**Background**

A national postal operator is renewing the belt drives of its letter and parcel sorters. It needs a brushless AC servo motor with a resolver and a holding brake. It buys by open tender, about 1,500 motors a year. Repairs are tendered separately, to workshops that had no part in building the motor. Cost matters as for a middle-priced industrial product.

**Goals**

- 3.2 N m continuous, 9.6 N m peak for starts, 1.2 kW, and speeds up to 5,250 rpm.
- Hold 10.2 N m at standstill with the power off.
- Rotor inertia, brake included, of 0.0005 kg m² at most.
- Cogging of 0.05 N m at most, for slow indexing.
- Bearings good for 15,000 h at a mean 2,500 rpm, under a belt pull of 700 N acting 21.5 mm ahead of the mounting face.
- Bearings and shaft seal of standard sizes, sold by several makers.
- The position sensor can be exchanged while the motor stays bolted to the sorter.

**Constraints**

- Mounting to IEC 60072 FF115: flange 121 mm square, pilot 95 j6, M8 bolts on a 115 mm circle. Shaft 19 j6 x 40 with a 6 mm key and an M6 end thread. Runout: shaft 0.04 mm, pilot and face 0.08 mm.
- Existing amplifiers supply 460 V three-phase, 2.6 A continuous and 7.8 A peak, and 24 V at up to 1 A for the brake.
- Existing cables end in MIL-DTL-26482 bayonet plugs: shell 22 with nine ways for power, shell 18 with eight for signals.
- At most 265 mm deep behind the mounting face. Capped connectors rise at most 95 mm above the shaft's axis, and everything else within the flange's square.
- At most 12 kg, so that one fitter can lift it.
- An add-on unit with a round register, 92.07 mm across and 1.5 mm high, must locate on the rear face.
- 40 °C ambient, bolted to a steel plate, with no blown air or coolant.
- IP65. Insulation to UL 1004, which asks 2.4 mm of creepage.

**Design reasoning**

## What the loads ask

- **Belt.** The bearings stand at 20 and 181 mm behind the mounting face, 161 mm apart. The 700 N pull acts 41.5 mm ahead of the front one. That bearing carries 700 x 202.5 / 161 = 880 N, and the rear one 180 N.
- **Power.** 1.2 kW at 3.2 N m is 375 rad/s, or 3,580 rpm. At 5,250 rpm the same power leaves 2.2 N m.
- **Current.** 3.2 N m from 2.6 A asks for at least 1.23 N m/A.
- **Standstill.** The brake's 10.2 N m exceeds the 9.6 N m peak, so it sizes the keys and the brake's mounting.

## Filling 238 mm from front to back

The order is seal, front bearing, brake, stator and rotor, rear bearing, resolver, cover. The resolver comes last because it must come out with the motor in place.

| Choice | Taken | Alternative | Why it loses |
|---|---|---|---|
| Brake | Behind the front bell | Behind the rear bearing | It could be changed from the back, but 1.0 kg would hang far from the flange, and its torque would cross both housing joints |
| Frame | Extruded finned tube between two castings | One cast body | 28 fins 2.4 mm thick are hard to sand cast, and a pressure die is dear for 1,500 a year |
| Winding | 18 slots, full-pitch coils | Nine slots, tooth coils | Shorter end turns, but a winding factor of 0.866 needs 15% more turns, and there is length to spare |
| Rotor | 53 mm stator bore, 51 mm stack | 65 mm bore, 34 mm stack | At equal torque the active part's inertia grows with diameter squared, and the total passes 0.0005 kg m² |
| Cogging | Two staggered magnet rows | Skewed slots | Liners, wedges and the lead notch would no longer be straight |

## Torque from the amplifier's 2.6 A

Nine coils of 90 turns of 0.63 mm wire lie in star, three in series per phase. I estimate 76 V per 1,000 rpm, 6.9 ohm and 25 mH between lines, still to be measured. That gives √3 x 76 / 104.7 = 1.26 N m/A, so with cold magnets 3.2 N m takes 2.55 A and 9.6 N m takes 7.6 A. Neodymium magnets lose about 0.1% of their field per kelvin, so with the rotor 80 K warmer the same torques take about 2.8 A and 8.3 A, more than the amplifier gives.

At 5,250 rpm the back-EMF is 76 x 5.25 = 399 V. With resistance and reactance at 2.2 N m the motor needs about 415 V of the 460 V. Peak torque needs more voltage, so it is available only to about 4,500 rpm.

To stay within 2.6 A when hot, each coil needs at least 90 x 2.8 / 2.6 = 97 turns before release. That leaves nothing for friction and iron loss, so a trial motor must settle the number within both 2.6 A and 460 V, and show that the slots hold the wire and the end turns stay 3 mm from the brake's screws. With 97 turns the 415 V becomes about 447 V, and peak torque ends at about 4,200 rpm. The model doesn't have the added turns yet: its coils are still of 90.

The rotor carries six poles of 3.5 mm neodymium arcs under a 0.4 mm glass band. The gap is (53 - 51.8) / 2 = 0.6 mm. The rows are staggered by 10 degrees, half a slot, which cancels the cogging at 18 per turn. The 44 degree arc is chosen against what remains at 36 per turn. I estimate 0.02 N m.

Slot liners and wedges stand 3 mm out of the stack. With the 0.25 mm film, creepage from wire to iron is 3.25 mm.

## Getting rid of the heat without a fan

At 2.55 A the copper loses 1.5 x 6.9 x 2.55² = 67 W cold, and at 2.8 A about 110 W hot. The brake's coil adds 24 x 0.69 = 17 W, and iron and friction add more. That the winding stays within class B's 130 °C isn't shown; its temperature must be worked out before release. Eight grooves a side, 6 mm deep, add 8 x 12 x 4 = 384 mm to the housing's 466 mm perimeter.

The housing is shrunk on the stack for good contact. Aluminium outgrows steel by about 0.0011 mm per kelvin on 100 mm, so the least interference, 0.115 mm, lasts to about 120 °C. A spring pin also keys the stack.

## Shaft, bearings and brake

The 6204 in the front bell is clamped and fixes the rotor lengthwise. The 6203 floats at the rear under a 70 N wave washer, which takes up heat growth. An O-ring in its aluminium seat stops the outer ring from creeping.

With a catalogue rating of 12.7 kN, the front bearing lasts (12.7 / 0.88)³ = 3,000 million turns. At 2,500 rpm that is 20,000 h.

The shaft's worst bending stress is at the 19.4 mm relief at the rear end of the front bearing's seat: 180 N x 156 mm / 717 mm³ = 39 MPa. A notch factor of two makes it 78 MPa, against a fatigue limit of about 250 MPa for C45.

The brake is a bought spring-set unit, 90 x 35 mm, 10.2 N m, drawing 0.69 A. It screws to the bell, so its torque goes straight to the flange. Its screw heads end 3 mm short of the end turns.

## Pieces and how they are made

| Piece | Material | Process |
|---|---|---|
| Front bell | Cast iron | Sand cast, turned, milled |
| Finned housing | Aluminium 6063-T6 | Extruded, sawn, both seats bored in one chucking |
| Rear housing | Aluminium A356 | Gravity die cast, turned, milled |
| Rear cover | Aluminium 6061-T6 | Milled from plate |
| Cover gasket; labels | Silicone sponge; PET | Steel-rule die |
| 102 stator laminations | Electrical steel M400-50A | Progressive die, laser-welded stack |
| 18 slot liners, 18 wedges | PET film | Laser cut, folded hot |
| Shaft | Steel C45 | Turned, milled, ground |
| Rotor core | 42CrMo4 | Turned |
| Magnet cage | PA6-GF30 | Injection moulded |
| Two balance plates | Brass C360 | Turned |
| Bearing collar | 100Cr6 | Turned, hardened, ground |
| Clamp plate | Steel S355 | Laser cut, zinc plated |

The castings need draft: 2 degrees in the bell, 1.5 in the rear housing's rooms. Each bearing seat is bored in the same chucking as its spigot, which keeps the air gap even. Brake, resolver, bearings, magnets, seals, receptacles and inner connectors are bought.

## Keeping water out

O-rings seal both spigots, a sponge gasket the cover, and flat gaskets the receptacles. The four rear housing screws pass into the inside, so they have bonded seals under their heads. The eight bell screws lie outside the front O-ring. The two-lipped shaft seal goes in from outside.

## Leads past the stack

The brake's leads run in a glass sleeve through a notch in the stack. They and the phase and switch leads pass a crescent window in the rear bearing wall. Phases, 24 V leads and resolver each end in a keyed plug under the cover. The receptacles are therefore wired on the bench, and inside only their sockets and the earth lead are screwed down. In the power receptacle, an earth pin on each side parts the phases from the 24 V pins.

## Assembly and repair

1. Weld, wind and varnish the stator. Build, balance and magnetise the rotor.
2. Clamp the front bearing and screw the brake into the bell. Release the brake and enter the rotor. The hub's teeth meet the disc 19 mm from home, before the bearing's press fit begins at 14 mm, so the rotor can still be turned by hand to find them. Press it home, then fit collar and seal.
3. Heat the housing to 150 °C and drop in the stator.
4. Join the front group to it, plugging in the brake while the bell stands 25 mm off. A key through the flange tightens the eight screws.
5. Fit the rear housing, then resolver, receptacles, plugs and cover.

The resolver comes out from the rear after four cover screws, its plug, three clamps and one nut. It is set to zero again by turning its stator. Outside workshops also need instructions for the brake, collar and winding, which must still be written.

## Check against the brief

| Target | Verdict |
|---|---|
| 3.2 N m, 1.2 kW, at 40 °C without blown air | Missed when hot, about 2.8 A of 2.6 A; 2.55 A estimated cold; to be tested with the added turns |
| 9.6 N m peak | Missed when hot, about 8.3 A of 7.8 A; 7.6 A cold, to about 4,500 rpm; to be tested with the added turns, then to about 4,200 rpm |
| 5,250 rpm | To be tested; about 415 V of 460 V, or 447 V with the added turns |
| Hold 10.2 N m | Not shown: the unit's rating is 10.2 N m, with no margin for heat or wear; its maker must warrant that much hot and worn, or a stronger unit must go in |
| Brake supply 1 A | Met, 0.69 A |
| Inertia 0.0005 kg m² | Met, 0.0004: core 0.00013, magnets 0.00008, brake parts 0.00007, shaft 0.00007, plates 0.00003, rest 0.00003 |
| Cogging 0.05 N m | To be tested |
| Bearings 15,000 h | Fatigue life met, 20,000 h; grease life when hot to be tested |
| Standard bearings and seal | Met: 6204, 6203, 25 x 40 x 7 |
| Sensor exchanged in place | Met |
| FF115 and shaft sizes | Met: flange 121, pilot 95, 10 mm holes on 115, shaft 19 x 40, key 6, thread M6; runout to be tested |
| Existing cable plugs | Shells 22 and 18 and their nine and eight ways match; the pin order is open until the buyer gives the cables' wiring |
| Depth 265 mm | Met, 238 mm |
| Connectors within 95 mm | Met, 82 mm with caps |
| Rest within the flange's square | Met, fins reach 60 mm of 60.5 |
| 12 kg | Met, about 9.5 kg |
| Add-on unit | Met, located by a 1.53 mm deep recess; the closed cover gives it no drive, and the buyer must say if it needs one |
| IP65 | To be tested |
| UL 1004 | 3.25 mm in the slots; the rest to be tested |
| Cost | Not costed; to be worked out for 1,500 a year |

Weak spots that remain:

- **Seal.** It rubs at π x 25 mm x 87.5 /s = 6.9 m/s, near nitrile's limit, and is a wearing part. Unless a trial on the hot motor proves its life, it must change to FKM in the same size.
- **Brake change.** The motor must be opened, the collar pulled and the front bearing renewed. This is the price of the brake's place.
- **Brake duty.** It holds a stopped load and is not a safety device.
- **Overheating at standstill.** One thermal switch sits on one coil and opens at 140 °C. The amplifier's current limit must guard each phase. The buyer has yet to confirm that it does; if not, each phase needs its own switch.
- **Hot case.** I expect it near 100 °C at full load, so it needs a guard within reach of hands. The flange's square leaves no room for one on the motor, so the sorter must carry it, as a mesh that lets air through, before a motor runs within reach. The buyer must be asked for this. The model doesn't have this guard yet.

design.py (build123d, millimetres) builds the pieces and their assembly, and ends with product, the parts list, where each made piece names the folder of its shop programs. Its other words: bodies: what moves as one, the first standing still; joins: how the copies of a body hold; joints: a tree, each at 0 in the pose drawn; holds_by: the pair that keeps a setting, or hand, or load; stops: copies that meet at the end of a range; cables: drawn only; order: each copy with the way it comes from, and how far; show: about six seconds of the product at work; stands: false if it is held, hung or bolted down; mounted: what a wall, door or bench holds; in_place: wound, tied or threaded where it sits; yearly: how many are made in a year; spec: the ratings, loads, sizes and flows of such a product; drives: what moves each axis. Part 1 of 2:

FILE: design.py
"""Brushless AC servo motor, 460 V, 3.2 N m, with resolver and holding brake.

Each piece is built about its own z axis, which is the motor's: z runs from the mounting face to the rear, y toward the receptacles.
"""
import math

from build123d import *


# ---- Front bell. The mounting face is IEC 60072 FF115: pilot 95 j6, bolt circle 115, shaft 19 j6 x 40
FLANGE, FLANGE_T, FLANGE_R = 121, 11.2, 22.2
BOLT_PCD, BOLT_HOLE = 115, 10
PILOT_D, PILOT_H, PILOT_BORE = 95, 3, 83
NECK_D, NECK_WAIST, NECK_L, NECK_R = 89, 87.5, 33.3, 2.5
NECK_STEP = 1.5  # where the turned faces meet the cast neck
SEAM_H, SEAM_W = 0.3, 1.2  # the casting's seam round the neck
RECESS = 1.5  # the floor inside the pilot and the seal lie so far behind the shaft's shoulder, so that a hub on it runs clear
PLATE, PLATE_T, PLATE_D = 108, 5, 124
BELL_SCREW_ACROSS, BELL_SCREW_OUT, KEY_HOLE = 23.5, 50, 6  # the hexagon key reaches each screw through the flange
PLATE_AT = FLANGE_T + NECK_L
FINS_AT = PLATE_AT + PLATE_T
AXIS_HEIGHT = FLANGE / 2
SPIGOT_L, SPIGOT_PLAY, LEAD, BREAK = 6, 0.06, 0.5, 0.3  # the spigot, its play, and the usual chamfers
SEAL_BORE, SEAL_D, SEAL_W, SEAL_STOP = 25, 40, 7, 36  # DIN 3760 AS
SEAL_SEAT = RECESS + SEAL_W + 0.5
FRONT_BEARING, FRONT_BEARING_AT = (20, 28.6, 47, 14), 13  # 6204: bore, inner ring, outside, width
CLAMP_AT = FRONT_BEARING_AT + FRONT_BEARING[3]
BELL_ROOM, BELL_FLOOR, BELL_HUB, BELL_RIB, BELL_BOSS, BELL_DRAFT = 77, 13, 59, 10, 9, 2
CLAMP_D, CLAMP_BORE, CLAMP_T, CLAMP_PCD = 68, 41, 4, 58
CLAMP_BITE = 0.2  # the outer ring stands proud of its seat, so that the plate bears on it at any width within its tolerance
HUB_FACE = CLAMP_AT - CLAMP_BITE
THREE = (30, 150, 270)  # angles of the ribs and of the screws of clamp plate, brake and resolver

# ---- Finned housing
FINS_L, FIN_TIP, FIN_ROOT, FIN_SPAN, CORNER_FLAT = 123, 60, 54, 81, 61.5
GROOVES, FIN_PITCH, FIN_T, FIN_R = 8, 8.9, 2.4, 0.5
STATOR_D, FRONT_BORE = 100, 98  # H7; the step between them is the stator's shoulder
CORD, GLAND_H, GLAND_W = 2, 1.55, 2.8  # O-ring rebates at both mouths
FRONT_RING, REAR_RING = FRONT_BORE - 1, STATOR_D - 1  # the O-rings' bores
TIE_PCD = 110  # the rear housing's four screws
DOWEL_D, DOWEL_L, DOWEL_OUT, DOWEL_DEPTH, DOWEL_PCD, DOWEL_ANGLE, DOWEL_HOLE = 3, 10, 2.5, 8, 111, 35, 3.2  # clock both ends
REAR_AT = FINS_AT + FINS_L

# ---- Rear housing and cover
BODY_L, REAR, REAR_R = 238, 104, 6
COVER_T, COVER_EDGE = 3, 1.5
COVER_AT = BODY_L - COVER_T
REAR_L = COVER_AT - REAR_AT
POCKET_D, WALL_AT, WALL_T, CAST_R = 95, 14.5, 5, 2  # room for the end turns with 3 of air round them, and the bearing wall
REAR_SPIGOT_L = 8  # ends 4.5 behind the stack, clear of it at any thickness of its sheets
REAR_SPIGOT_PLAY = 0.02  # in the bare housing; the shrunk-in stack widens this seat, which gives the rest of the play
ROOM, ROOM_R, ROOM_DRAFT, POCKET_DRAFT = 92, 10, 1.5, 1.5
REAR_BEARING, REAR_BEARING_AT = (17, 24.4, 40, 12), 175  # 6203
REAR_HUB, REAR_HUB_AT, SHAFT_HOLE = 50, 1, 32
SEAT_RING, SEAT_CORD, SEAT_GROOVE, SEAT_GROOVE_W = 39.5, 1.5, 42.5, 2  # an O-ring, squeezed 17%, keeps the floating ring from creeping in the hot aluminium
SEAT_RING_AT = REAR_BEARING_AT + REAR_BEARING[3] / 2
WAVE_OD, WAVE_ID, WAVE_T, WAVE_H, WAVE_FREE = 39.6, 33.2, 0.5, 1.9, 3.55  # 70 N at its fitted height
WAVE_PRESS = 0.2  # it is drawn only so far into ring and seat
WINDOW_PCD, WINDOW_W, WINDOW_FROM, WINDOW_TO, GROMMET_T, GROMMET_LIP = 80, 9, 208, 250, 0.6, 0.8  # the stator's two plugs pass through it
EARTH_PCD, EARTH_ANGLE, EARTH_BOSS, EARTH_TURN = 75, -40, 13, 90
PAD_PCD, PAD_D = 66, 13  # a pad on each side of the resolver carries the inner sockets
COVER_SCREWS, LIP, LIP_R, LIP_H = 94, 90.6, 13, 2
REBATE, REBATE_R, REBATE_H = 100, 17, 1.35  # holds the gasket inside the screws; the cover seats on metal
GASKET, GASKET_R, GASKET_T = 99.6, 12, 2
REGISTER_D, REGISTER_H = 92.07, 1.53  # takes an add-on feedback unit
LABEL_T, LABEL_R = 0.2, 1.5
NAME_LABEL = (47, 52, 208)  # length, height, middle from the mounting face
DATA_LABEL = (48, 40, 205)  # on the far side

# ---- Receptacles: MIL-DTL-26482 bayonet, shells 22 and 18: flange, screw holes, barrel with three studs and five keyways, rear body
PLUGS_AT, POWER_X, PLUG_SPACING = 208, 15.5, 41
POWER = dict(x=POWER_X, base=39.7, screws=31.75, barrel=34.9, sleeve=33.6, circle=18, pins=9, earths=(2, 7))
SIGNAL = dict(x=POWER_X - PLUG_SPACING, base=33.3, screws=27, barrel=28.6, sleeve=27.3, circle=14, pins=8, earths=())
BASE_T, BASE_R, BASE_GASKET, SQUEEZE, PLUG_NECK, PLUG_H = 3.6, 3, 1.5, 0.8, 8, 27.5
SLEEVE_L, SLEEVE_PLAY, SHELL_WALL, INSERT_TOP, PLUG_HOLE_L = 9, 0.5, 2.5, 19, 10
STUD_D, STUD_H, STUD_AT = 2, 1.15, PLUG_H - 3.5
SHELL_KEYS, SHELL_KEY_DEPTH = {0: 3.2, 105: 1.6, 140: 1.6, 215: 1.6, 265: 1.6}, 1.2  # angle and width of each keyway
PIN_D, PIN_TOP, EARTH_PIN_TOP, STRAP_T = 1.6, 25, 26.5, 0.5  # the earth pins make first and break last
PIN_COLLAR, INSERT_RIB, RIB_L = 2.6, 1, 2  # hold the pins in the insert and the insert in the shell
CAP_H, CAP_WALL, CAP_FLARE, CAP_RIM, CAP_RIM_T, CAP_GRIP, CAP_PIP = 15, 1.2, 0.3, 1.3, 1.4, 0.5, 2
BASE_AT = REAR / 2 + BASE_GASKET * SQUEEZE

# ---- Inner connectors, keyed and latched: ways, pitch, the socket's length, and those of the plug's nose and grip
PHASE_JACK = dict(ways=3, pitch=4.2, body=18, nose=10, grip=8)
CONTROL_JACK = dict(ways=4, pitch=3, body=18, nose=10, grip=8)
RESOLVER_JACK = dict(ways=6, pitch=2.5, body=18, nose=10, grip=8)
BRAKE_JACK = dict(ways=2, pitch=2.5, body=8.5, nose=7, grip=4)
JACK_T, JACK_WALL, JACK_PLAY, GRIP_T, JACK_KEY, BARB, BARB_W, BARB_L = 7, 1.2, 0.1, 6, 1.2, 0.5, 3, 2
JACK_X, JACK_MOUTH, EYE_D = 40, -4, 6.6  # the rear sockets stand along the side walls, mouth down

# ---- Stator: 18 slots, nine full-pitch coils of 90 turns of 0.63 wire, three in series in each phase, in star: 76 V per 1000 rpm, 6.9 ohm, 25 mH; insulation class B
STACK_AT, SHEET_T, SHEETS = 109, 0.5, 102  # the stack is pressed and made up to its height within one sheet before it is welded
SHRINK_FIT = 0.15  # 0.115 at the least, which is tight up to 120 C; the housing has about 110 C when the thermal switch opens
STACK_L = SHEETS * SHEET_T
STATOR_BORE, SLOTS, TOOTH, SLOT_TOP, SLOT_FLOOR, SLOT_MOUTH, SLOT_R = 53, 18, 5, 27.7, 40.5, 2.2, 1.25
WELDS, WELD_GROOVE, NOTCH_W, NOTCH_FLOOR = 6, 3, 4.5, 45  # the notch passes the brake's leads
LINER_T, WEDGE_T, WEDGE_LEG, WEDGE_R = 0.25, 0.35, 4, 0.75
CUFF = 3  # liners and wedges stand so far out of the stack, for the creepage from wire to iron that UL 1004 asks at 460 V
LINER_L = STACK_L + 2 * CUFF
SLOT_PITCH, COILS, COIL_SPAN, FIRST_CROWN = 360 / SLOTS, SLOTS // 2, 3, 190
END_TURN, BUNDLE, INNER_LAYER, OUTER_LAYER = 20, 7.2, (29, 35.7), (36.9, 43.8)
PAPER_W, PAPER_T, PAPER_AT = 14, 0.25, 35.9  # phase paper, and the radius at which it lies on the inner layer
PAPER_TWIST = [(0, 0), (2.5, 0), (5, 6), (7, 30), (8.5, 56), (10, 80), (12, 88), (14, 91), (17, 93), (END_TURN, 93)]  # height over the stack, and angle from the radius
NOTCH_ANGLE = FIRST_CROWN + 2 * SLOT_PITCH
DUCT_W, DUCT_T, DUCT_WALL, DUCT_LACED = 3.9, 2.2, 0.4, 41.7  # the glass sleeve of the brake's leads, lying flat, and its radius where it is laced to the crowns
DUCT_FROM, DUCT_TO, DUCT_BEND = STACK_AT - END_TURN, STACK_AT + STACK_L + END_TURN, 12
INNER_LANE, OUTER_LANE = WINDOW_PCD / 2 - 2.7, WINDOW_PCD / 2 + 2.8  # the radii at which the 460 V and the 24 V leads pass the window
STATOR_KEY_D, STATOR_KEY_L, STATOR_KEY_WALL, STATOR_KEY_ANGLE = 2.5, 12, 0.5, NOTCH_ANGLE - 180  # a spring pin, half in the stack and half in the housing, clocks them without play
STATOR_KEY_DEPTH = REAR_AT - STACK_AT - STACK_L + STATOR_KEY_L + 1
CROWN_AT = STACK_AT + STACK_L + END_TURN
SWITCH_D, SWITCH_H, SWITCH_PCD, SWITCH_ANGLE = 8, 4, 73, FIRST_CROWN + 4 * SLOT_PITCH

# ---- Rotor: six poles in two rows, which are staggered by half a slot against cogging; the magnets' arc takes out what the stagger leaves
MAGNET_BORE, BOND_LINE, CORE_BORE, CORE_FIT, MAGNET_T, BAND_T = 44, 0.05, 26, 0.05, 3.5, 0.4
POLES, ROWS, MAGNET_ARC, BALANCE_T, BALANCE_D = 6, 2, 44, 3, 51
CAGE_T, CAGE_D, FINGER_L, FINGER_H, FINGER_PLAY, CAGE_DRAFT = 1, 50.6, 10, 2, 0.1, 0.5  # the cage between the rows
CORE_D, MAGNET_L, STAGGER = MAGNET_BORE - 2 * BOND_LINE, (STACK_L - CAGE_T) / ROWS, SLOT_PITCH / 2

# ---- Brake: springs clamp the disc between armature and end plate, the coil pulls the armature clear.
BRAKE_AT, BRAKE_D, BRAKE_BORE, BRAKE_PCD, BRAKE_PLAY = 47, 90, 47, 80, 0.04
CUP_L, AIR_GAP, ARMATURE_T, DISC_T, END_PLATE_T, DISC_D, SPACER_D = 22, 0.2, 4, 5, 3.8, 72, 7
FIELD_IN, FIELD_OUT, FIELD_AT, FIELD_L = 55, 71, 4, 17
HUB_L, HUB_ROOT, HUB_TIP, SPLINES, SPLINE_PLAY = 22, 39, 44, 24, 0.1
DISC_AT = CUP_L + AIR_GAP + ARMATURE_T
BRAKE_L = DISC_AT + DISC_T + END_PLATE_T
HUB_AT, HUB_LEAD, DISC_LEAD = 58, 2.5, 1
BRAKE_JACK_ANGLE, BRAKE_JACK_AT = NOTCH_ANGLE + 80, 11  # the socket in the cup's side

# ---- Resolver: size 21, frameless
RESOLVER_AT, RESOLVER_L, RESOLVER_D, RESOLVER_RIM, RESOLVER_BODY = 194, 26, 52.4, 2.4, 47.6
RESOLVER_GAP_D, RESOLVER_GAP, RESOLVER_PCD, RESOLVER_BOSS, RESOLVER_STOP = 33, 0.3, 58, 67, 46
BOSS_TOP = RESOLVER_AT + RESOLVER_RIM - REAR_AT - 0.15  # the rim stands proud, so that the washers clamp it
CLEAT = (3.2, 9, 0.8)  # ISO 7093 washer

# ---- Shaft
SHAFT_D, SHAFT_OUT, TIP_CHAMFER = 19, 40, 1
KEY, KEY_DEPTH, KEY_FIT = (6, 6, 30), 3.5, 0.02  # DIN 6885 AB, tight in an N9 keyway that runs out at the tip
KEY_AT, KEY_ANGLE = KEY[2] / 2 - SHAFT_OUT, 45
ROTOR_TURN = KEY_ANGLE - 90
END_THREAD, END_THREAD_L, END_HOLE_L, END_CENTRE = 6, 16, 21, 8  # DIN 332 D
HUB_SEAT, HUB_PLAY, HUB_KEY, HUB_KEY_DEPTH, HUB_KEYWAY = 25, 0.02, (8, 7, 18), 4, 3.3  # DIN 6885 A
CLIP_GROOVE, CLIP_SLOT, CLIP_T = 23.9, 1.3, 1.2  # DIN 471
BEARING_FIT, COLLAR_SEAT, COLLAR_FIT = 0.01, 19.8, 0.04  # k5 journals; the front bearing slips over the collar's seat
COLLAR_BORE = COLLAR_SEAT - COLLAR_FIT
PULLER_GROOVE = (23, 9.5, 2)  # diameter, start, width: behind the seal's track, so that no lip passes it
STUB_D, STUB_PLAY, NUT_D, NUT_PITCH, NUT_H, NUT_WASHER = 9.525, 0.015, 8, 1, (6.8, 9.2), (8.4, 16, 1.6)
SHAFT_END, REAR_CENTRE, RELIEF_W, RELIEF_H, THREAD_RELIEF = 232, 3, 2, 0.3, 6.5
THREAD_AT = RESOLVER_AT + RESOLVER_L - 1
SHAFT_STEPS = [  # diameter, and where it ends
    (SHAFT_D, 0),
    (COLLAR_SEAT, FRONT_BEARING_AT),
    (FRONT_BEARING[0] + BEARING_FIT, CLAMP_AT),
    (HUB_SEAT - HUB_PLAY, HUB_AT + HUB_L),
    (31, STACK_AT - BALANCE_T),
    (CORE_BORE + CORE_FIT, STACK_AT + STACK_L + BALANCE_T + 1),
    (22, REAR_BEARING_AT),
    (REAR_BEARING[0] + BEARING_FIT, REAR_BEARING_AT + REAR_BEARING[3]),
    (16, RESOLVER_AT),
    (STUB_D - STUB_PLAY, THREAD_AT),
    (NUT_D, SHAFT_END),
]
SHAFT_GROOVES = [  # diameter, start, width: grinding reliefs, circlip groove, thread relief
    (FRONT_BEARING[0] - 2 * RELIEF_H, CLAMP_AT - RELIEF_W, RELIEF_W),
    (CLIP_GROOVE, HUB_AT - CLIP_SLOT, CLIP_SLOT),
    (HUB_SEAT - 2 * RELIEF_H, HUB_AT + HUB_L - CLIP_SLOT, CLIP_SLOT),
    (CORE_BORE - 2 * RELIEF_H, STACK_AT - BALANCE_T, CLIP_SLOT),
    (REAR_BEARING[0] - 2 * RELIEF_H, REAR_BEARING_AT, RELIEF_W),
    (STUB_D - 2 * RELIEF_H, RESOLVER_AT, RELIEF_W),
    (THREAD_RELIEF, THREAD_AT, RELIEF_W),
]

# ---- Screws: thread and length
BELL_SCREW, CLAMP_SCREW, BRAKE_SCREW, TIE_SCREW = (4, 16), (4, 12), (4, 45), (4, 30)
PLUG_SCREW, COVER_SCREW, RESOLVER_SCREW, EARTH_SCREW = (3, 10), (3, 12), (3, 8), (4, 8)
POWER_JACK_SCREW, SIGNAL_JACK_SCREW = (3, 35), (3, 25)
PITCH, CLEARANCE = {3: 0.5, 4: 0.7, 6: 1}, {3: 3.4, 4: 4.5}
SOCKET_HEAD, PAN_HEAD, SUNK_HEAD = {3: (5.5, 2.5), 4: (7, 3)}, {3: (5.6, 2.4), 4: (8, 3.1)}, 6.72
TIE_GRIP, TIE_SEAT = WALL_AT + WALL_T - 0.5, 8  # spot-faced
SCREW_SEAL = (4.1, 7, 1)  # the housing screws pass outside the O-ring, so each is sealed under its head
TERMINAL_T, LOCK_WASHER = 0.75, (4.1, 7.6, 0.9)


def polar(diameter, angle):
    return diameter / 2 * math.cos(math.radians(angle)), diameter / 2 * math.sin(math.radians(angle))


def square(side, x=0, y=0):
    return [(x + u * side / 2, y + v * side / 2) for u, v in ((1, 1), (-1, 1), (-1, -1), (1, -1))]


def slope(angle):
    return math.tan(math.radians(angle))


def tapped(screw, grip):
    """Depths of thread and of drilled hole under a screw that passes through grip."""
    d, length = screw
    thread = math.ceil(length - grip + 2 * PITCH[d])
    return thread, thread + math.ceil(2 * PITCH[d])


BOLT_HOLES = [polar(BOLT_PCD, a) for a in range(45, 360, 90)]
BELL_HOLES = sorted(((u * a, v * b) for a, b in ((BELL_SCREW_ACROSS, BELL_SCREW_OUT), (BELL_SCREW_OUT, BELL_SCREW_ACROSS)) for u, v in square(2)), key=lambda p: math.atan2(p[1], p[0]))
TIE_HOLES = [polar(TIE_PCD, a) for a in range(45, 360, 90)]
CLAMP_HOLES = [polar(CLAMP_PCD, a) for a in THREE]
BRAKE_HOLES = [polar(BRAKE_PCD, a) for a in THREE]
RESOLVER_HOLES = [polar(RESOLVER_PCD, a) for a in THREE]
COVER_HOLES = square(COVER_SCREWS)
PAD_HOLES = [(side * PAD_PCD / 2, 0) for side in (1, -1)]
DOWEL_SPOT, EARTH_SPOT, STATOR_KEY_SPOT = polar(DOWEL_PCD, DOWEL_ANGLE), polar(EARTH_PCD, EARTH_ANGLE), polar(STATOR_D, STATOR_KEY_ANGLE)
UP = (Align.CENTER, Align.CENTER, Align.MIN)


def section(points):
    """A half section (radius, z), to be turned about z. A third number rounds that corner."""
    with BuildSketch(Plane.XZ) as half:
        Polygon(*[p[:2] for p in points], align=None)
        for r, z, radius in [p for p in points if len(p) == 3]:
            fillet(half.vertices().sort_by_distance((r, z, 0))[0], radius)
    return half.sketch


def ring_section(bore, outside, start, end, inner=0.0, outer=0.0):
    """The half section of a ring, with chamfers at its bore and at its rim."""
    a, b = bore / 2, outside / 2
    points = [(a, start + inner), (a + inner, start), (b - outer, start), (b, start + outer), (b, end - outer), (b - outer, end), (a + inner, end), (a, end - inner)]
    return section(list(dict.fromkeys(points)))


def blind_hole(d, depth, drill=None):
    """A hole that goes down from z = 0 and ends in the drill's point; a tapped one is d across to depth[0], and drilled to depth[1]."""
    (top, bottom), r = depth if drill else (depth, depth), (drill or d) / 2
    points = [(0, 0), (d / 2, 0), (d / 2, -top), (r, -top), (r, -bottom), (0, -bottom - r / slope(59))]
    with BuildPart() as hole:
        revolve(section(list(dict.fromkeys(points))), Axis.Z)
    return hole.part


def tapped_hole(screw, grip):
    return blind_hole(screw[0], tapped(screw, grip), screw[0] - PITCH[screw[0]])


def facing(spots, z, way=1):
    """Places on the face at z, which looks to the rear (1) or to the front (-1)."""
    return [Location((x, y, z), (0 if way > 0 else 180, 0, 0)) for x, y in spots]


# ======================================================================== front bell: grey iron, sand cast
def neck_outline():
    """The cast neck, from the flange to the plate; it narrows to the seam of its ring core."""
    low, high, r = FLANGE_T + NECK_STEP, PLATE_AT - NECK_STEP, NECK_D / 2
    waist, middle = NECK_WAIST / 2, (low + high) / 2
    return [(r, low, NECK_R - 0.1), (waist, middle - SEAM_W / 2), (waist + SEAM_H, middle), (waist, middle + SEAM_W / 2), (r, high, NECK_R - 0.1)]


def bell_room(top):
    """The cast hollow up to top: three bosses for the brake, and the bearing's hub on three ribs."""
    grow = (top - BRAKE_AT) * slope(BELL_DRAFT)
    with BuildPart() as room:
        with BuildSketch(Plane.XY.offset(top)) as mouth:
            Circle(BELL_ROOM / 2 + grow)
            with Locations(*BRAKE_HOLES):
                Circle(BELL_BOSS / 2 - grow, mode=Mode.SUBTRACT)
            fillet(mouth.vertices().filter_by(lambda v: min(math.dist((v.X, v.Y), p) for p in BRAKE_HOLES) < BELL_BOSS), 3 + grow)
        extrude(amount=BELL_FLOOR - top, taper=BELL_DRAFT)
        with BuildSketch(Plane.XY.offset(BELL_FLOOR)) as hub:
            Circle(BELL_HUB / 2)
            with PolarLocations(BELL_ROOM / 4 + 2, len(THREE), THREE[0]):
                Rectangle(BELL_ROOM / 2 + 4, BELL_RIB + 4)
            fillet(hub.vertices().filter_by(lambda v: abs(math.hypot(v.X, v.Y) - BELL_HUB / 2) < 0.01 and v.Y), 3)
        extrude(amount=CLAMP_AT + NECK_STEP - BELL_FLOOR, taper=BELL_DRAFT, mode=Mode.SUBTRACT)
    return room.part


BELL_END = FINS_AT + SPIGOT_L
BELL_SPIGOT = FRONT_BORE - SPIGOT_PLAY
NECK_SHOULDER = NECK_D + 2 * NECK_R
SEAL_MOUTH = [(PILOT_BORE / 2, RECESS), (SEAL_D / 2 + BREAK, RECESS), (SEAL_D / 2, RECESS + 2 * LEAD), (SEAL_D / 2, SEAL_SEAT)]


def make_front_bell():
    step, spigot, seat = NECK_SHOULDER / 2, BELL_SPIGOT / 2, FRONT_BEARING[2] / 2
    with BuildPart() as bell:
        with BuildSketch():
            RectangleRounded(FLANGE, FLANGE, FLANGE_R)
        extrude(amount=FLANGE_T)
        with BuildSketch(Plane.XY.offset(PLATE_AT)):
            Rectangle(PLATE, PLATE)
            Circle(PLATE_D / 2, mode=Mode.INTERSECT)
        extrude(amount=PLATE_T)
        revolve(section([(0, FLANGE_T), (step, FLANGE_T), (step, FLANGE_T + NECK_STEP), *neck_outline(), (step, PLATE_AT - NECK_STEP), (step, PLATE_AT), (0, PLATE_AT)]), Axis.Z)
        revolve(section([(PILOT_BORE / 2, 0), (PILOT_BORE / 2, -PILOT_H), (PILOT_D / 2 - LEAD, -PILOT_H), (PILOT_D / 2, LEAD - PILOT_H), (PILOT_D / 2, 0)]), Axis.Z)
        revolve(section([(0, FINS_AT), (spigot, FINS_AT), (spigot, BELL_END - 1), (spigot - LEAD, BELL_END), (0, BELL_END)]), Axis.Z)
        add(bell_room(BELL_END), mode=Mode.SUBTRACT)
        # recess, and seats of seal, bearing, clamp plate and brake
        revolve(section([(0, 0), (PILOT_BORE / 2, 0), *SEAL_MOUTH, (SEAL_STOP / 2, SEAL_SEAT), (SEAL_STOP / 2, FRONT_BEARING_AT),
                         (seat, FRONT_BEARING_AT), (seat, HUB_FACE - LEAD), (seat + LEAD, HUB_FACE), (CLAMP_D / 2 + 0.5, HUB_FACE), (CLAMP_D / 2 + 0.5, BRAKE_AT),
                         (BRAKE_D / 2, BRAKE_AT), (BRAKE_D / 2, BELL_END - LEAD), (BRAKE_D / 2 + LEAD, BELL_END), (0, BELL_END)]), Axis.Z, mode=Mode.SUBTRACT)
        with Locations(*BOLT_HOLES):
            Cylinder(BOLT_HOLE / 2, FLANGE_T, align=UP, mode=Mode.SUBTRACT)
        with Locations(*BELL_HOLES):
            Cylinder(KEY_HOLE / 2, FLANGE_T, align=UP, mode=Mode.SUBTRACT)
        with Locations(*facing(BELL_HOLES, PLATE_AT)):
            Cylinder(CLEARANCE[BELL_SCREW[0]] / 2, PLATE_T, align=UP, mode=Mode.SUBTRACT)
        with Locations(*facing(CLAMP_HOLES, HUB_FACE)):
            add(tapped_hole(CLAMP_SCREW, CLAMP_T + CLAMP_BITE), mode=Mode.SUBTRACT)
        with Locations(*facing(BRAKE_HOLES, BRAKE_AT)):
            add(tapped_hole(BRAKE_SCREW, BRAKE_L), mode=Mode.SUBTRACT)
        with Locations(*facing([DOWEL_SPOT], FINS_AT)):
            add(blind_hole(DOWEL_HOLE, DOWEL_OUT + 0.5), mode=Mode.SUBTRACT)
    return bell.part


def make_clamp_plate():
    """Holds the front bearing's outer ring against its shoulder."""
    with BuildPart() as plate:
        with BuildSketch():
            Circle(CLAMP_D / 2)
            Circle(CLAMP_BORE / 2, mode=Mode.SUBTRACT)
            with Locations(*CLAMP_HOLES):
                Circle(CLEARANCE[CLAMP_SCREW[0]] / 2, mode=Mode.SUBTRACT)
        extrude(amount=CLAMP_T)
    return plate.part


# ======================================================================== finned housing: aluminium extrusion
def fin_outline():
    """The extrusion's corners: on each side seven thin fins between two thick ones, then the corner channel."""
    half, gap, foot = FIN_SPAN / 2, FIN_PITCH - FIN_T, CORNER_FLAT * math.sqrt(2) - FIN_SPAN / 2
    side = [(foot, -half), (FIN_TIP, -half)]
    for k in range(GROOVES):
        middle = (k - (GROOVES - 1) / 2) * FIN_PITCH
        side += [(FIN_TIP, middle - gap / 2), (FIN_ROOT, middle - gap / 2), (FIN_ROOT, middle + gap / 2), (FIN_TIP, middle + gap / 2)]
    side += [(FIN_TIP, half), (foot, half)]
    return [(x * c - y * s, x * s + y * c) for c, s in ((1, 0), (0, 1), (-1, 0), (0, -1)) for x, y in side]


def mouth(bore, z, way):
    """A mouth of the housing, from its face inward: lead-in, O-ring rebate, lead-in for the spigot."""
    r, g, c = bore / 2, bore / 2 + GLAND_H, BREAK
    return [(g + c, z), (g, z + way * LEAD), (g, z + way * GLAND_W), (r + c, z + way * GLAND_W), (r, z + way * (GLAND_W + c))]


STATOR_STEP = STACK_AT - FINS_AT


def make_finned_housing():
    with BuildPart() as housing:
        with BuildSketch() as profile:
            Polygon(*fin_outline(), align=None)
            fillet(profile.vertices(), FIN_R)
        extrude(amount=FINS_L)
        revolve(section([(0, 0), *mouth(FRONT_BORE, 0, 1), (FRONT_BORE / 2, STATOR_STEP), (STATOR_D / 2, STATOR_STEP), *mouth(STATOR_D, FINS_L, -1)[::-1], (0, FINS_L)]), Axis.Z, mode=Mode.SUBTRACT)
        with Locations(*facing(BELL_HOLES, 0, -1)):
            add(tapped_hole(BELL_SCREW, PLATE_T), mode=Mode.SUBTRACT)
        with Locations(*facing(TIE_HOLES, FINS_L)):
            add(tapped_hole(TIE_SCREW, TIE_GRIP + SCREW_SEAL[2]), mode=Mode.SUBTRACT)
        with Locations(*facing([DOWEL_SPOT], 0, -1), *facing([DOWEL_SPOT], FINS_L)):
            add(blind_hole(DOWEL_D, DOWEL_DEPTH), mode=Mode.SUBTRACT)
        with Locations(*facing([STATOR_KEY_SPOT], FINS_L)):
            add(blind_hole(STATOR_KEY_D, STATOR_KEY_DEPTH), mode=Mode.SUBTRACT)
    return housing.part


# ======================================================================== rear housing: aluminium, gravity die cast
FLOOR_AT = WALL_AT + WALL_T
REAR_SPIGOT = STATOR_D - REAR_SPIGOT_PLAY
WAVE_SEAT = REAR_BEARING_AT + REAR_BEARING[3] + WAVE_H - REAR_AT
RESOLVER_SEAT = RESOLVER_AT - REAR_AT
RESOLVER_RELIEF = RESOLVER_SEAT - 2
SEAT_GROOVE_AT = SEAT_RING_AT - SEAT_GROOVE_W / 2 - REAR_AT
POCKET_MOUTH = [(POCKET_D / 2 + 0.8, -REAR_SPIGOT_L), (POCKET_D / 2 - 0.2, 1 - REAR_SPIGOT_L)]  # a lead-in over the end turns and their leads


def rear_pocket(stock=0.0):
    """The cast room of the end turns, round the bearing's hub; stock is left on the faces at both its rims."""
    lean, mouth_at, hub_at = slope(POCKET_DRAFT), -REAR_SPIGOT_L - stock, REAR_HUB_AT - stock
    return section([(0, mouth_at), (POCKET_D / 2 + stock * lean, mouth_at), (POCKET_D / 2 - (WALL_AT + REAR_SPIGOT_L) * lean, WALL_AT, CAST_R),
                    (REAR_HUB / 2 + (WALL_AT - REAR_HUB_AT) * lean, WALL_AT, CAST_R), (REAR_HUB / 2 - stock * lean, hub_at), (0, hub_at)])


def rear_room(stock=0.0):
    """The cast room of resolver and leads, with the resolver's boss, the earth boss and the sockets' pads."""
    grow = stock * slope(ROOM_DRAFT)
    with BuildPart() as room:
        with BuildSketch(Plane.XY.offset(REAR_L + stock)):
            RectangleRounded(ROOM + 2 * grow, ROOM + 2 * grow, ROOM_R + grow)
        extrude(amount=FLOOR_AT - REAR_L - stock, taper=ROOM_DRAFT)
        with BuildSketch(Plane.XY.offset(FLOOR_AT)) as boss:
            Circle(RESOLVER_BOSS / 2)
            with Locations(EARTH_SPOT):
                Circle(EARTH_BOSS / 2)
            with Locations(*PAD_HOLES):
                Circle(PAD_D / 2)
            fillet(boss.vertices().filter_by(lambda v: abs(math.hypot(v.X, v.Y) - RESOLVER_BOSS / 2) < 0.01), CAST_R)
        extrude(amount=BOSS_TOP + stock - FLOOR_AT, taper=3, mode=Mode.SUBTRACT)
        fillet(room.faces().sort_by(Axis.Z)[0].edges(), 1.2)
    return room.part


def window(grow, z):
    """The crescent through which the leads pass, grown all round."""
    with BuildSketch(Plane.XY.offset(z)) as crescent:
        SlotArc(CenterArc((0, 0), WINDOW_PCD / 2, WINDOW_FROM, WINDOW_TO - WINDOW_FROM, mode=Mode.PRIVATE), WINDOW_W + 2 * grow)
    return crescent.sketch


def make_rear_housing():
    spigot, seat = REAR_SPIGOT / 2, REAR_BEARING[2] / 2
    with BuildPart() as housing:
        with BuildSketch():
            RectangleRounded(REAR, REAR, REAR_R)
        extrude(amount=REAR_L)
        revolve(section([(0, 0), (0, -REAR_SPIGOT_L), (spigot - LEAD, -REAR_SPIGOT_L), (spigot, 1 - REAR_SPIGOT_L), (spigot, 0)]), Axis.Z)
        revolve(rear_pocket(), Axis.Z, mode=Mode.SUBTRACT)
        revolve(section([(0, -REAR_SPIGOT_L), *POCKET_MOUTH, (0, POCKET_MOUTH[-1][1])]), Axis.Z, mode=Mode.SUBTRACT)
        add(rear_room(), mode=Mode.SUBTRACT)
        # seats of bearing, wave washer and resolver
        revolve(section([(0, REAR_HUB_AT), (seat + LEAD, REAR_HUB_AT), (seat, REAR_HUB_AT + LEAD), (seat, WAVE_SEAT), (SHAFT_HOLE / 2, WAVE_SEAT), (SHAFT_HOLE / 2, RESOLVER_RELIEF),
                         (RESOLVER_STOP / 2, RESOLVER_RELIEF), (RESOLVER_STOP / 2, RESOLVER_SEAT), (RESOLVER_D / 2, RESOLVER_SEAT), (RESOLVER_D / 2, BOSS_TOP - BREAK),
                         (RESOLVER_D / 2 + BREAK, BOSS_TOP), (0, BOSS_TOP)]), Axis.Z, mode=Mode.SUBTRACT)
        revolve(ring_section(SHAFT_HOLE, SEAT_GROOVE, SEAT_GROOVE_AT, SEAT_GROOVE_AT + SEAT_GROOVE_W), Axis.Z, mode=Mode.SUBTRACT)
        extrude(window(0, WALL_AT - CAST_R), WALL_T + 2 * CAST_R, mode=Mode.SUBTRACT)
        with BuildSketch(Plane.XY.offset(REAR_L)):
            RectangleRounded(REBATE, REBATE, REBATE_R)
        extrude(amount=-REBATE_H, mode=Mode.SUBTRACT)
        with Locations(*TIE_HOLES):
            Cylinder(CLEARANCE[TIE_SCREW[0]] / 2, FLOOR_AT, align=UP, mode=Mode.SUBTRACT)
        with Locations(*facing(TIE_HOLES, TIE_GRIP)):
            Cylinder(TIE_SEAT / 2, 2 * CAST_R, align=UP, mode=Mode.SUBTRACT)
        with Locations(*facing([DOWEL_SPOT], 0, -1)):
            add(blind_hole(DOWEL_HOLE, DOWEL_OUT + 0.5), mode=Mode.SUBTRACT)
        with Locations(*facing(COVER_HOLES, REAR_L)):
            add(tapped_hole(COVER_SCREW, COVER_T), mode=Mode.SUBTRACT)
        for spots, (thread, _) in ((RESOLVER_HOLES, RESOLVER_SCREW), (PAD_HOLES, POWER_JACK_SCREW), ([EARTH_SPOT], EARTH_SCREW)):
            with Locations(*facing(spots, WALL_AT - CAST_R)):
                Cylinder(thread / 2, BOSS_TOP - WALL_AT + CAST_R, align=UP, mode=Mode.SUBTRACT)
        for plug in (POWER, SIGNAL):
            with BuildSketch(Plane((plug["x"], REAR / 2, PLUGS_AT - REAR_AT), (1, 0, 0), (0, 1, 0))):
                Circle((plug["sleeve"] + SLEEVE_PLAY) / 2)
                with Locations(*square(plug["screws"])):
                    Circle(PLUG_SCREW[0] / 2)
            extrude(amount=-PLUG_HOLE_L, mode=Mode.SUBTRACT)
    return housing.part


def make_rear_cover():
    with BuildPart() as cover:
        with BuildSketch():
            RectangleRounded(REAR, REAR, REAR_R)
        extrude(amount=COVER_T)
        fillet(cover.edges().group_by(Axis.Z)[-1], COVER_EDGE)
        with BuildSketch():
            RectangleRounded(LIP, LIP, LIP_R)  # stiffens the cover and keeps the gasket in its rebate
        extrude(amount=-LIP_H)
        chamfer(cover.edges().group_by(Axis.Z)[0], LEAD)
        with Locations((0, 0, COVER_T - REGISTER_H)):
            Cylinder(REGISTER_D / 2, REGISTER_H, align=UP, mode=Mode.SUBTRACT)
        with Locations(*facing(COVER_HOLES, COVER_T)):
            CounterSinkHole(CLEARANCE[COVER_SCREW[0]] / 2, SUNK_HEAD / 2, counter_sink_angle=90)
    return cover.part


def make_cover_gasket():
    """Closed-cell silicone sponge, drawn at its free thickness; the cover squeezes it by a third."""
    with BuildPart() as gasket:
        with BuildSketch():
            RectangleRounded(GASKET, GASKET, REBATE_R)
            RectangleRounded(ROOM, ROOM, GASKET_R, mode=Mode.SUBTRACT)
        extrude(amount=GASKET_T)
    return gasket.part


def make_grommet():
    """An edge strip laid round the leads' window."""
    with BuildPart() as grommet:
        extrude(window(0, WALL_AT), WALL_T)
        for z in (WALL_AT - GROMMET_T, FLOOR_AT):
            extrude(window(GROMMET_LIP, z), GROMMET_T)
        extrude(window(-GROMMET_T, WALL_AT - GROMMET_T), WALL_T + 2 * GROMMET_T, mode=Mode.SUBTRACT)
    return grommet.part


def label(size):
    with BuildPart() as film:
        with BuildSketch():
            RectangleRounded(*size[:2], LABEL_R)
        extrude(amount=LABEL_T)
    return film.part


def make_name_label():
    return label(NAME_LABEL)


def make_data_label():
    return label(DATA_LABEL)


# ======================================================================== stator
def slot_half(x, inset=0.0):
    """Half the width of a slot at x along its middle, inset from the teeth."""
    return x * slope(SLOT_PITCH / 2) - (TOOTH / 2 + inset) / math.cos(math.radians(SLOT_PITCH / 2))


def slot_outline():
    """The corners (x, y, radius) of the slot that lies along x; its mouth opens into the bore."""
    side = [(STATOR_BORE / 2 - 1, SLOT_MOUTH / 2, 0), (SLOT_TOP, SLOT_MOUTH / 2, 0), (SLOT_TOP, slot_half(SLOT_TOP), 0), (SLOT_FLOOR, slot_half(SLOT_FLOOR), SLOT_R)]
    return [(x, -y, r) for x, y, r in side] + side[::-1]


def make_stator_lamination():
    with BuildSketch() as slot:
        Polygon(*[p[:2] for p in slot_outline()], align=None)
        fillet(slot.vertices().group_by(Axis.X)[-1], SLOT_R)
    with BuildPart() as sheet:
        with BuildSketch():
            Circle((STATOR_D + SHRINK_FIT) / 2)
            Circle(STATOR_BORE / 2, mode=Mode.SUBTRACT)
            with PolarLocations(0, SLOTS):
                add(slot.sketch, mode=Mode.SUBTRACT)
            with PolarLocations(STATOR_D / 2, WELDS, FIRST_CROWN):
                Circle(WELD_GROOVE / 2, mode=Mode.SUBTRACT)
            with PolarLocations(STATOR_D / 2, 1, NOTCH_ANGLE):
                RectangleRounded(STATOR_D - 2 * NOTCH_FLOOR, NOTCH_W, LEAD, mode=Mode.SUBTRACT)
            with Locations(STATOR_KEY_SPOT):
                Circle(STATOR_KEY_D / 2, mode=Mode.SUBTRACT)
        extrude(amount=SHEET_T)
    return sheet.part


LINER = dict(back=SLOT_FLOOR, tips=SLOT_TOP, inset=0, thickness=LINER_T, radius=SLOT_R)
WEDGE = dict(back=SLOT_TOP, tips=SLOT_TOP + WEDGE_LEG, inset=LINER_T, thickness=WEDGE_T, radius=WEDGE_R)


def folded_film(back, tips, inset, thickness, radius):
    """The section of a film that is folded to a U: its back lies across the slot, and its legs run along the teeth, inset from them, to their tips."""
    inside, lean = back + math.copysign(thickness, tips - back), thickness * math.sin(math.radians(SLOT_PITCH / 2))
    outer = [(x, slot_half(x, inset)) for x in (tips, back)]
    inner = [(x, slot_half(x, inset + thickness)) for x in (inside, tips + lean)]
    with BuildSketch() as film:
        Polygon(*[(x, -y) for x, y in outer], *outer[::-1], *inner[::-1], *[(x, -y) for x, y in inner], align=None)
        for x, r in ((inside, radius - thickness), (back, radius)):
            fillet(film.vertices().filter_by(lambda v: abs(v.X - x) < 1e-6), r)
    return film.sketch


def make_slot_liner():
    """Polyester film, folded to the slot up to the tooth tips, and standing out at both ends."""
    with BuildPart() as liner:
        with BuildSketch(Plane.XY.offset(-CUFF)):
            add(folded_film(**LINER))
        extrude(amount=LINER_L, dir=(0, 0, 1))
    return liner.part


def make_slot_wedge():
    """A cupped closure under the tooth tips; its legs lie inside the liner and lap it by over 3."""
    with BuildPart() as wedge:
        with BuildSketch(Plane.XY.offset(-CUFF)):
            add(folded_film(**WEDGE))
        extrude(amount=LINER_L, dir=(0, 0, 1))
    return wedge.part


def make_phase_paper(way):
    """A strip that parts two coils where they cross: it stands on the tooth between them and twists in between their layers, to the rear (1) or to the front (-1)."""
    with BuildPart() as paper:
        for height, angle in PAPER_TWIST:
            with BuildSketch(Plane.XY.offset(way * height)):
                with Locations((PAPER_AT, 0)):
                    Rectangle(PAPER_W, PAPER_T, rotation=angle)
        loft()
    return paper.part


DUCT_WAY = [(DUCT_LACED, DUCT_FROM), (DUCT_LACED, STACK_AT - DUCT_BEND), (NOTCH_FLOOR + DUCT_T / 2, STACK_AT),  # radius, z
            (NOTCH_FLOOR + DUCT_T / 2, STACK_AT + STACK_L), (DUCT_LACED, STACK_AT + STACK_L + DUCT_BEND), (DUCT_LACED, DUCT_TO)]


def make_lead_sleeve():
    """Takes the brake's leads through the stack's notch, and draws them in to a coil's crowns, clear of the rear spigot."""
    with BuildPart() as sleeve:
        with BuildLine(Plane.XZ):
            for start, end in zip(DUCT_WAY, DUCT_WAY[1:]):
                if start[0] == end[0]:
                    Line(start, end)
                else:
                    Spline(start, end, tangents=[(0, 1), (0, 1)])
        with BuildSketch(Plane((DUCT_LACED, 0, DUCT_FROM), (0, 1, 0), (0, 0, 1))):
            SlotOverall(DUCT_W, DUCT_T)
            SlotOverall(DUCT_W - 2 * DUCT_WALL, DUCT_T - 2 * DUCT_WALL, mode=Mode.SUBTRACT)
        sweep()
    return sleeve.part


def make_stator_key():
    with BuildPart() as pin:
        add(ring(STATOR_KEY_D - 2 * STATOR_KEY_WALL, STATOR_KEY_D, STATOR_KEY_L, outer=STATOR_KEY_WALL / 2))
        Box(0.3, STATOR_KEY_D, STATOR_KEY_L, align=(Align.CENTER, Align.MIN, Align.MIN), mode=Mode.SUBTRACT)  # the slot lies in the line of the load
    return pin.part


def bundle(angle, z, tilt, inner, outer, narrow, wide):
    """The coil's section at an angle and a height: from radius inner to outer, narrow to wide across, tilted along the arch."""
    radial, along = Vector(*polar(2, angle)), Vector(*polar(2, angle + 90))
    way = along * math.sin(math.radians(tilt)) + Vector(0, 0, math.cos(math.radians(tilt)))
    with BuildSketch(Plane((0, 0, z), radial, way)) as wires:
        Polygon((inner, -narrow / 2), (outer, -wide / 2), (outer, wide / 2), (inner, narrow / 2), align=None)
        fillet(wires.vertices(), 1.6)
    return wires.sketch


def make_stator_coil():
    """A coil through two slots. Each end turn leaves in the outer layer and returns in the inner one, so that nine coils interlace; its wires are one solid."""
    half = COIL_SPAN * SLOT_PITCH / 2
    in_slot, leaving = [(top, SLOT_FLOOR - inset, 2 * slot_half(top, inset), 2 * slot_half(SLOT_FLOOR - inset, inset)) for top, inset in ((SLOT_TOP + WEDGE_T, LINER_T), (SLOT_TOP + 2 * LEAD, 2 * LINER_T))]
    foot, rise = STACK_L / 2 + CUFF + 0.5, END_TURN - CUFF - BUNDLE / 2
    arch = []
    for t in (0, 14, 28, 42, 56, 68, 79, 90, 101, 112, 124, 138, 152, 166, 180):
        cross = min(max((t - 68) / 44, 0), 1)  # from the outer layer to the inner, at the crown
        cross = cross * cross * (3 - 2 * cross)
        layer = [a + (b - a) * cross for a, b in zip(OUTER_LAYER, INNER_LAYER)] + [BUNDLE, BUNDLE]
        free = min(min(t, 180 - t) / 28, 1)
        free = free * free * (3 - 2 * free)
        sin, cos = math.sin(math.radians(t)), math.cos(math.radians(t))
        tilt = math.degrees(math.atan2(math.radians(half) * SWITCH_PCD / 2 * sin, rise * cos))
        arch.append(bundle(-half * cos, foot + rise * sin, tilt, *[a + (b - a) * free for a, b in zip(leaving, layer)]))
    with BuildPart() as coil:
        loft(arch)
        split(bisect_by=Plane.XY.offset(STACK_L / 2 + END_TURN), keep=Keep.BOTTOM)  # the crown is pressed flat
        mirror(about=Plane.XY)
        for side in (-half, half):
            with BuildSketch():
                add(bundle(0, 0, 0, *in_slot), rotation=side)
                add(folded_film(**WEDGE), rotation=side, mode=Mode.SUBTRACT)
            extrude(amount=foot, both=True)
    return coil.part


def make_thermal_switch():
    with BuildPart() as switch:
        Cylinder(SWITCH_D / 2, SWITCH_H, align=UP)
        fillet(switch.edges().sort_by(Axis.Z)[-1], 1)
    return switch.part


# ======================================================================== rotor
def shaft_outline(steps):
    """The shaft's corners (radius, z) from tip to tail; each step has a chamfer on the side from which its part comes."""
    points, start, widest = [], -SHAFT_OUT, steps.index(max(steps))
    for k, (d, end) in enumerate(steps):
        r, c = d / 2, TIP_CHAMFER if k in (0, len(steps) - 1) else LEAD
        before, after = (steps[n][0] / 2 if 0 <= n < len(steps) else 0 for n in (k - 1, k + 1))
        points += [(r - c if r - before > 2 * c else before, start), (r, start + c)] if k <= widest else [(r, start)]
        points += [(r, end - c), (r - c if r - after > 2 * c else after, end)] if k >= widest else [(r, end)]
        start = end
    return list(dict.fromkeys(points))


KEY_FLOOR, HUB_KEY_FLOOR, HUB_KEY_AT = SHAFT_D / 2 - KEY_DEPTH, HUB_SEAT / 2 - HUB_KEY_DEPTH, HUB_AT + HUB_L / 2
KEYWAYS = [(KEY[0] - KEY_FIT, KEY[2] + 2 * KEY[0], KEY_FLOOR, KEY_AT - KEY[0]), (HUB_KEY[0] - KEY_FIT, HUB_KEY[2], HUB_KEY_FLOOR, HUB_KEY_AT)]  # width, length, floor, middle


def make_shaft():
    with BuildPart() as shaft:
        revolve(section([(0, -SHAFT_OUT), *shaft_outline(SHAFT_STEPS), (0, SHAFT_END)]), Axis.Z)
        for d, start, width in SHAFT_GROOVES:
            revolve(ring_section(d, 2 * d, start, start + width), Axis.Z, mode=Mode.SUBTRACT)
        with Locations(*facing([(0, 0)], -SHAFT_OUT, -1)):
            add(blind_hole(END_THREAD, (END_THREAD_L + 1, END_HOLE_L), END_THREAD - PITCH[END_THREAD]), mode=Mode.SUBTRACT)
        for d, z, way in ((END_CENTRE, -SHAFT_OUT, 1), (REAR_CENTRE, SHAFT_END, -1)):  # 60 degree centres
            revolve(section([(0, z), (d / 2, z), (0, z + way * d / 2 / slope(30))]), Axis.Z, mode=Mode.SUBTRACT)
        for width, length, floor, middle in KEYWAYS:
            with BuildSketch(Plane((0, floor, middle), (0, 0, 1), (0, 1, 0))):
                SlotOverall(length, width)
            extrude(amount=width, mode=Mode.SUBTRACT)
    return shaft.part


def ring(bore, outside, length, inner=0.0, outer=0.0):
    with BuildPart() as part:
        revolve(ring_section(bore, outside, 0, length, inner, outer), Axis.Z)
    return part.part


def make_rotor_core():
    """The magnets' back iron, shrunk on the shaft; the fit stresses it to 360 MPa, about half its yield."""
    return ring(CORE_BORE, CORE_D, STACK_L, LEAD, BREAK)


def make_balance_plate():
    """Stops the magnets at each end, and is drilled as balancing asks."""
    return ring(CORE_BORE, BALANCE_D, BALANCE_T, BREAK, BREAK)


def make_bearing_collar():
    """Locks the front bearing's inner ring; it is the hub's shoulder and the hardened track of the seal. With the seal out, a collet puller takes it by the groove."""
    d, start, width = PULLER_GROOVE
    with BuildPart() as collar:
        revolve(ring_section(COLLAR_BORE, SEAL_BORE, 0, FRONT_BEARING_AT, LEAD, LEAD), Axis.Z)
        revolve(ring_section(d, SEAL_D, start, start + width), Axis.Z, mode=Mode.SUBTRACT)
    return collar.part


def make_magnet():
    with BuildPart() as magnet:
        revolve(ring_section(MAGNET_BORE, MAGNET_BORE + 2 * MAGNET_T, 0, MAGNET_L), Axis.Z, MAGNET_ARC)
    return magnet.part


def finger_angle(row):
    """The middle of the first gap between the magnets of a row."""
    return row * STAGGER + (MAGNET_ARC + 360 / POLES) / 2


def make_magnet_cage():
    """A ring between the rows, with six fingers on each side, which set the magnets' pitch and the rows' stagger."""
    bore, lean = MAGNET_BORE / 2 + BOND_LINE, slope((360 / POLES - MAGNET_ARC) / 2)
    side = [(x, x * lean - FINGER_PLAY) for x in (bore + BOND_LINE, bore + FINGER_H)]
    with BuildPart() as cage:
        revolve(ring_section(2 * bore, CAGE_D, 0, CAGE_T), Axis.Z)
        for row, (z, way) in enumerate(((0, -1), (CAGE_T, 1))):
            with BuildSketch(Plane.XY.offset(z)):
                with PolarLocations(0, POLES, finger_angle(row)):
                    Polygon(*[(x, -y) for x, y in side], *side[::-1], align=None)
            extrude(amount=way * FINGER_L, taper=CAGE_DRAFT)
    return cage.part


def make_rotor_band():
    return ring(MAGNET_BORE + 2 * MAGNET_T, MAGNET_BORE + 2 * (MAGNET_T + BAND_T), STACK_L)


def make_key(width, height, length, square_end=False):
    with BuildPart() as key:
        with BuildSketch():
            SlotOverall(length, width)
            if square_end:
                Rectangle(length / 2, width, align=(Align.MAX, Align.CENTER))
        extrude(amount=height)
        chamfer(key.edges().group_by(Axis.Z)[0] + key.edges().group_by(Axis.Z)[-1], BREAK)
    return key.part


def make_circlip():
    inner, back, lug, gap = CLIP_GROOVE / 2, 3, 4.4, 4.2
    with BuildPart() as clip:
        with BuildSketch():
            with Locations((0, 0.2 * back)):
                Circle(inner + 0.8 * back)
            with Locations((0, -inner)):
                Rectangle(gap + 8, 2 * lug)
            Circle(inner + lug, mode=Mode.INTERSECT)
            Circle(inner, mode=Mode.SUBTRACT)
            with Locations((0, -inner)):
                Rectangle(gap, 3 * lug, mode=Mode.SUBTRACT)
            with PolarLocations(inner + lug / 2, 2, 253, 68):
                Circle(1, mode=Mode.SUBTRACT)
        extrude(amount=CLIP_T)
    return clip.part

# ======================================================================== bought units
def raceway(bearing, gap):
    """The inner ring's rim with its groove, or, gap further out, the edge of the balls and seals, which are drawn as one with the outer ring."""
    r, width = bearing[1] / 2 + gap, bearing[3]
    return [(r, 0), (r, 0.25 * width + gap), (r - 1.2, 0.4 * width + gap), (r - 1.2, 0.6 * width - gap), (r, 0.75 * width - gap), (r, width)]


def make_inner_ring(bearing):
    r, width = bearing[0] / 2, bearing[3]
    with BuildPart() as inner:
        revolve(section([(r, LEAD), (r + LEAD, 0), *raceway(bearing, 0), (r + LEAD, width), (r, width - LEAD)]), Axis.Z)
    return inner.part


def make_outer_ring(bearing):
    r, width = bearing[2] / 2, bearing[3]
    with BuildPart() as outer:
        revolve(section([(r, LEAD), (r - LEAD, 0), *raceway(bearing, 0.03), (r - LEAD, width), (r, width - LEAD)]), Axis.Z)
    return outer.part


def make_wave_washer():
    wave = (WAVE_H + 2 * WAVE_PRESS - WAVE_T) / 2
    rims = [Edge.make_spline([(*polar(d, a), wave + wave * math.cos(math.radians(3 * a))) for a in range(0, 360, 10)], periodic=True) for d in (WAVE_ID, WAVE_OD)]
    with BuildPart() as washer:
        extrude(Face.make_surface_from_curves(*rims), amount=WAVE_T, dir=(0, 0, 1))
    return washer.part


def make_shaft_seal():
    """z = 0 is its closed back, with the second lip; the sprung lip and the open side lie toward +z."""
    r, h, w = SEAL_BORE / 2, (SEAL_D - SEAL_BORE) / 2, SEAL_W
    case = [(0.93, 0), (1, 0.1), (1, 0.9), (0.93, 1), (0.76, 1), (0.72, 0.95), (0.72, 0.28)]
    lip = [(0.3, 0.28), (0.25, 0.42), (0.3, 0.56), (0.3, 0.76), (0.36, 0.8), (0.36, 0.88), (0.3, 0.95), (0.23, 0.95), (0, 0.72), (0.205, 0.28), (0.22, 0)]
    second_lip = [(0.25, 0.02), (0.25, 0.2), (0, 0.1), (0, 0.04)]
    with BuildPart() as seal:
        revolve(section([(r + a * h, b * w) for a, b in case] + [(r + a * w, b * w) for a, b in lip]), Axis.Z)
        revolve(section([(r + a * w, b * w) for a, b in second_lip[::-1]]), Axis.Z)
    return seal.part


def make_o_ring(bore, cord=CORD):
    with BuildPart() as o_ring:
        Torus((bore + cord) / 2, cord / 2)
    return o_ring.part


def splines(play):
    """The brake hub's outline, grown by play."""
    with BuildSketch() as outline:
        Circle(HUB_ROOT / 2 + play)
        with PolarLocations(0, SPLINES):
            Polygon((HUB_ROOT / 2 - 1, -2 - play), (HUB_TIP / 2 + play, -0.8 - play), (HUB_TIP / 2 + play, 0.8 + play), (HUB_ROOT / 2 - 1, 2 + play), align=None)
    return outline.sketch


def make_brake_body():
    """Coil cup, three spacers and end plate; the springs in the cup are undrawn."""
    with BuildPart() as body:
        revolve(ring_section(BRAKE_BORE, BRAKE_D - BRAKE_PLAY, 0, CUP_L, outer=LEAD), Axis.Z)
        revolve(ring_section(FIELD_IN, FIELD_OUT, FIELD_AT, CUP_L), Axis.Z, mode=Mode.SUBTRACT)
        revolve(ring_section(BRAKE_BORE, BRAKE_D - BRAKE_PLAY, BRAKE_L - END_PLATE_T, BRAKE_L, LEAD, LEAD), Axis.Z)
        with Locations(*BRAKE_HOLES):
            Cylinder(SPACER_D / 2, BRAKE_L, align=UP)
            Cylinder(CLEARANCE[BRAKE_SCREW[0]] / 2, BRAKE_L, align=UP, mode=Mode.SUBTRACT)
        with BuildSketch(Plane.XY.offset(BRAKE_JACK_AT)):  # holds the coil's socket
            with PolarLocations(BRAKE_PCD / 2, 1, BRAKE_JACK_ANGLE):
                Rectangle(BRAKE_D - FIELD_OUT + 4, JACK_T)
        extrude(amount=jack_height(BRAKE_JACK), mode=Mode.SUBTRACT)
    return body.part


def make_brake_coil():
    return ring(FIELD_IN, FIELD_OUT, FIELD_L)


def make_brake_armature():
    with BuildPart() as armature:
        with BuildSketch():
            Circle(BRAKE_D / 2 - 0.5)
            Circle(BRAKE_BORE / 2, mode=Mode.SUBTRACT)
            with Locations(*BRAKE_HOLES):
                Circle(SPACER_D / 2 + 0.1, mode=Mode.SUBTRACT)
        extrude(amount=ARMATURE_T)
    return armature.part


def make_brake_disc():
    with BuildPart() as disc:
        Cylinder(DISC_D / 2, DISC_T, align=UP)
        extrude(splines(SPLINE_PLAY), DISC_T, mode=Mode.SUBTRACT)
        revolve(section([(0, DISC_T - DISC_LEAD), (HUB_ROOT / 2, DISC_T - DISC_LEAD), (HUB_TIP / 2 + LEAD, DISC_T), (0, DISC_T)]), Axis.Z, mode=Mode.SUBTRACT)
    return disc.part


def make_brake_hub():
    bore, tip = HUB_SEAT / 2, HUB_TIP / 2 + SPLINE_PLAY
    with BuildPart() as hub:
        extrude(splines(0), HUB_L)
        revolve(section([(bore, BREAK), (bore + BREAK, 0), (tip - HUB_LEAD - LEAD, 0), (tip, HUB_LEAD + LEAD), (tip, HUB_L - 1), (tip - 1, HUB_L), (bore + BREAK, HUB_L), (bore, HUB_L - BREAK)]),
                Axis.Z, mode=Mode.INTERSECT)
        Box(HUB_KEY[0], HUB_SEAT / 2 + HUB_KEYWAY, HUB_L, align=(Align.CENTER, Align.MIN, Align.MIN), mode=Mode.SUBTRACT)
    return hub.part


def make_resolver_stator():
    with BuildPart() as stator:
        revolve(ring_section(RESOLVER_GAP_D, RESOLVER_D - 0.02, 0, RESOLVER_RIM, outer=0.3), Axis.Z)
        revolve(ring_section(RESOLVER_GAP_D, RESOLVER_BODY, RESOLVER_RIM - 1, RESOLVER_L, outer=LEAD), Axis.Z)
        revolve(ring_section(RESOLVER_GAP_D - 1, RESOLVER_GAP_D + 6, RESOLVER_L / 2, RESOLVER_L / 2 + 3), Axis.Z, mode=Mode.SUBTRACT)  # between windings and rotary transformer
    return stator.part


def make_resolver_rotor():
    with BuildPart() as rotor:
        revolve(ring_section(STUB_D, RESOLVER_GAP_D - 2 * RESOLVER_GAP, 0, RESOLVER_L, 0.3, LEAD), Axis.Z)
        revolve(ring_section(RESOLVER_GAP_D / 2, RESOLVER_GAP_D, RESOLVER_L / 2, RESOLVER_L / 2 + 3), Axis.Z, mode=Mode.SUBTRACT)
    return rotor.part


def make_earth_terminal():
    with BuildPart() as terminal:
        with BuildSketch():
            Circle(4)
            Rectangle(8, 2.8, align=(Align.MIN, Align.CENTER))
            Circle(2.15, mode=Mode.SUBTRACT)
        extrude(amount=TERMINAL_T)
        with BuildSketch(Plane.YZ.offset(6.2)):
            with Locations((0, 1.65)):
                Circle(1.65)
                Circle(0.9, mode=Mode.SUBTRACT)
        extrude(amount=4.8)
    return terminal.part


# ======================================================================== inner connectors; y = 0 is the socket's mouth, and the row of ways rises along z
def jack_height(jack):
    return jack["ways"] * jack["pitch"] + 2 * JACK_WALL


def jack_ways(jack):
    return [JACK_WALL + (k + 0.5) * jack["pitch"] for k in range(jack["ways"])]
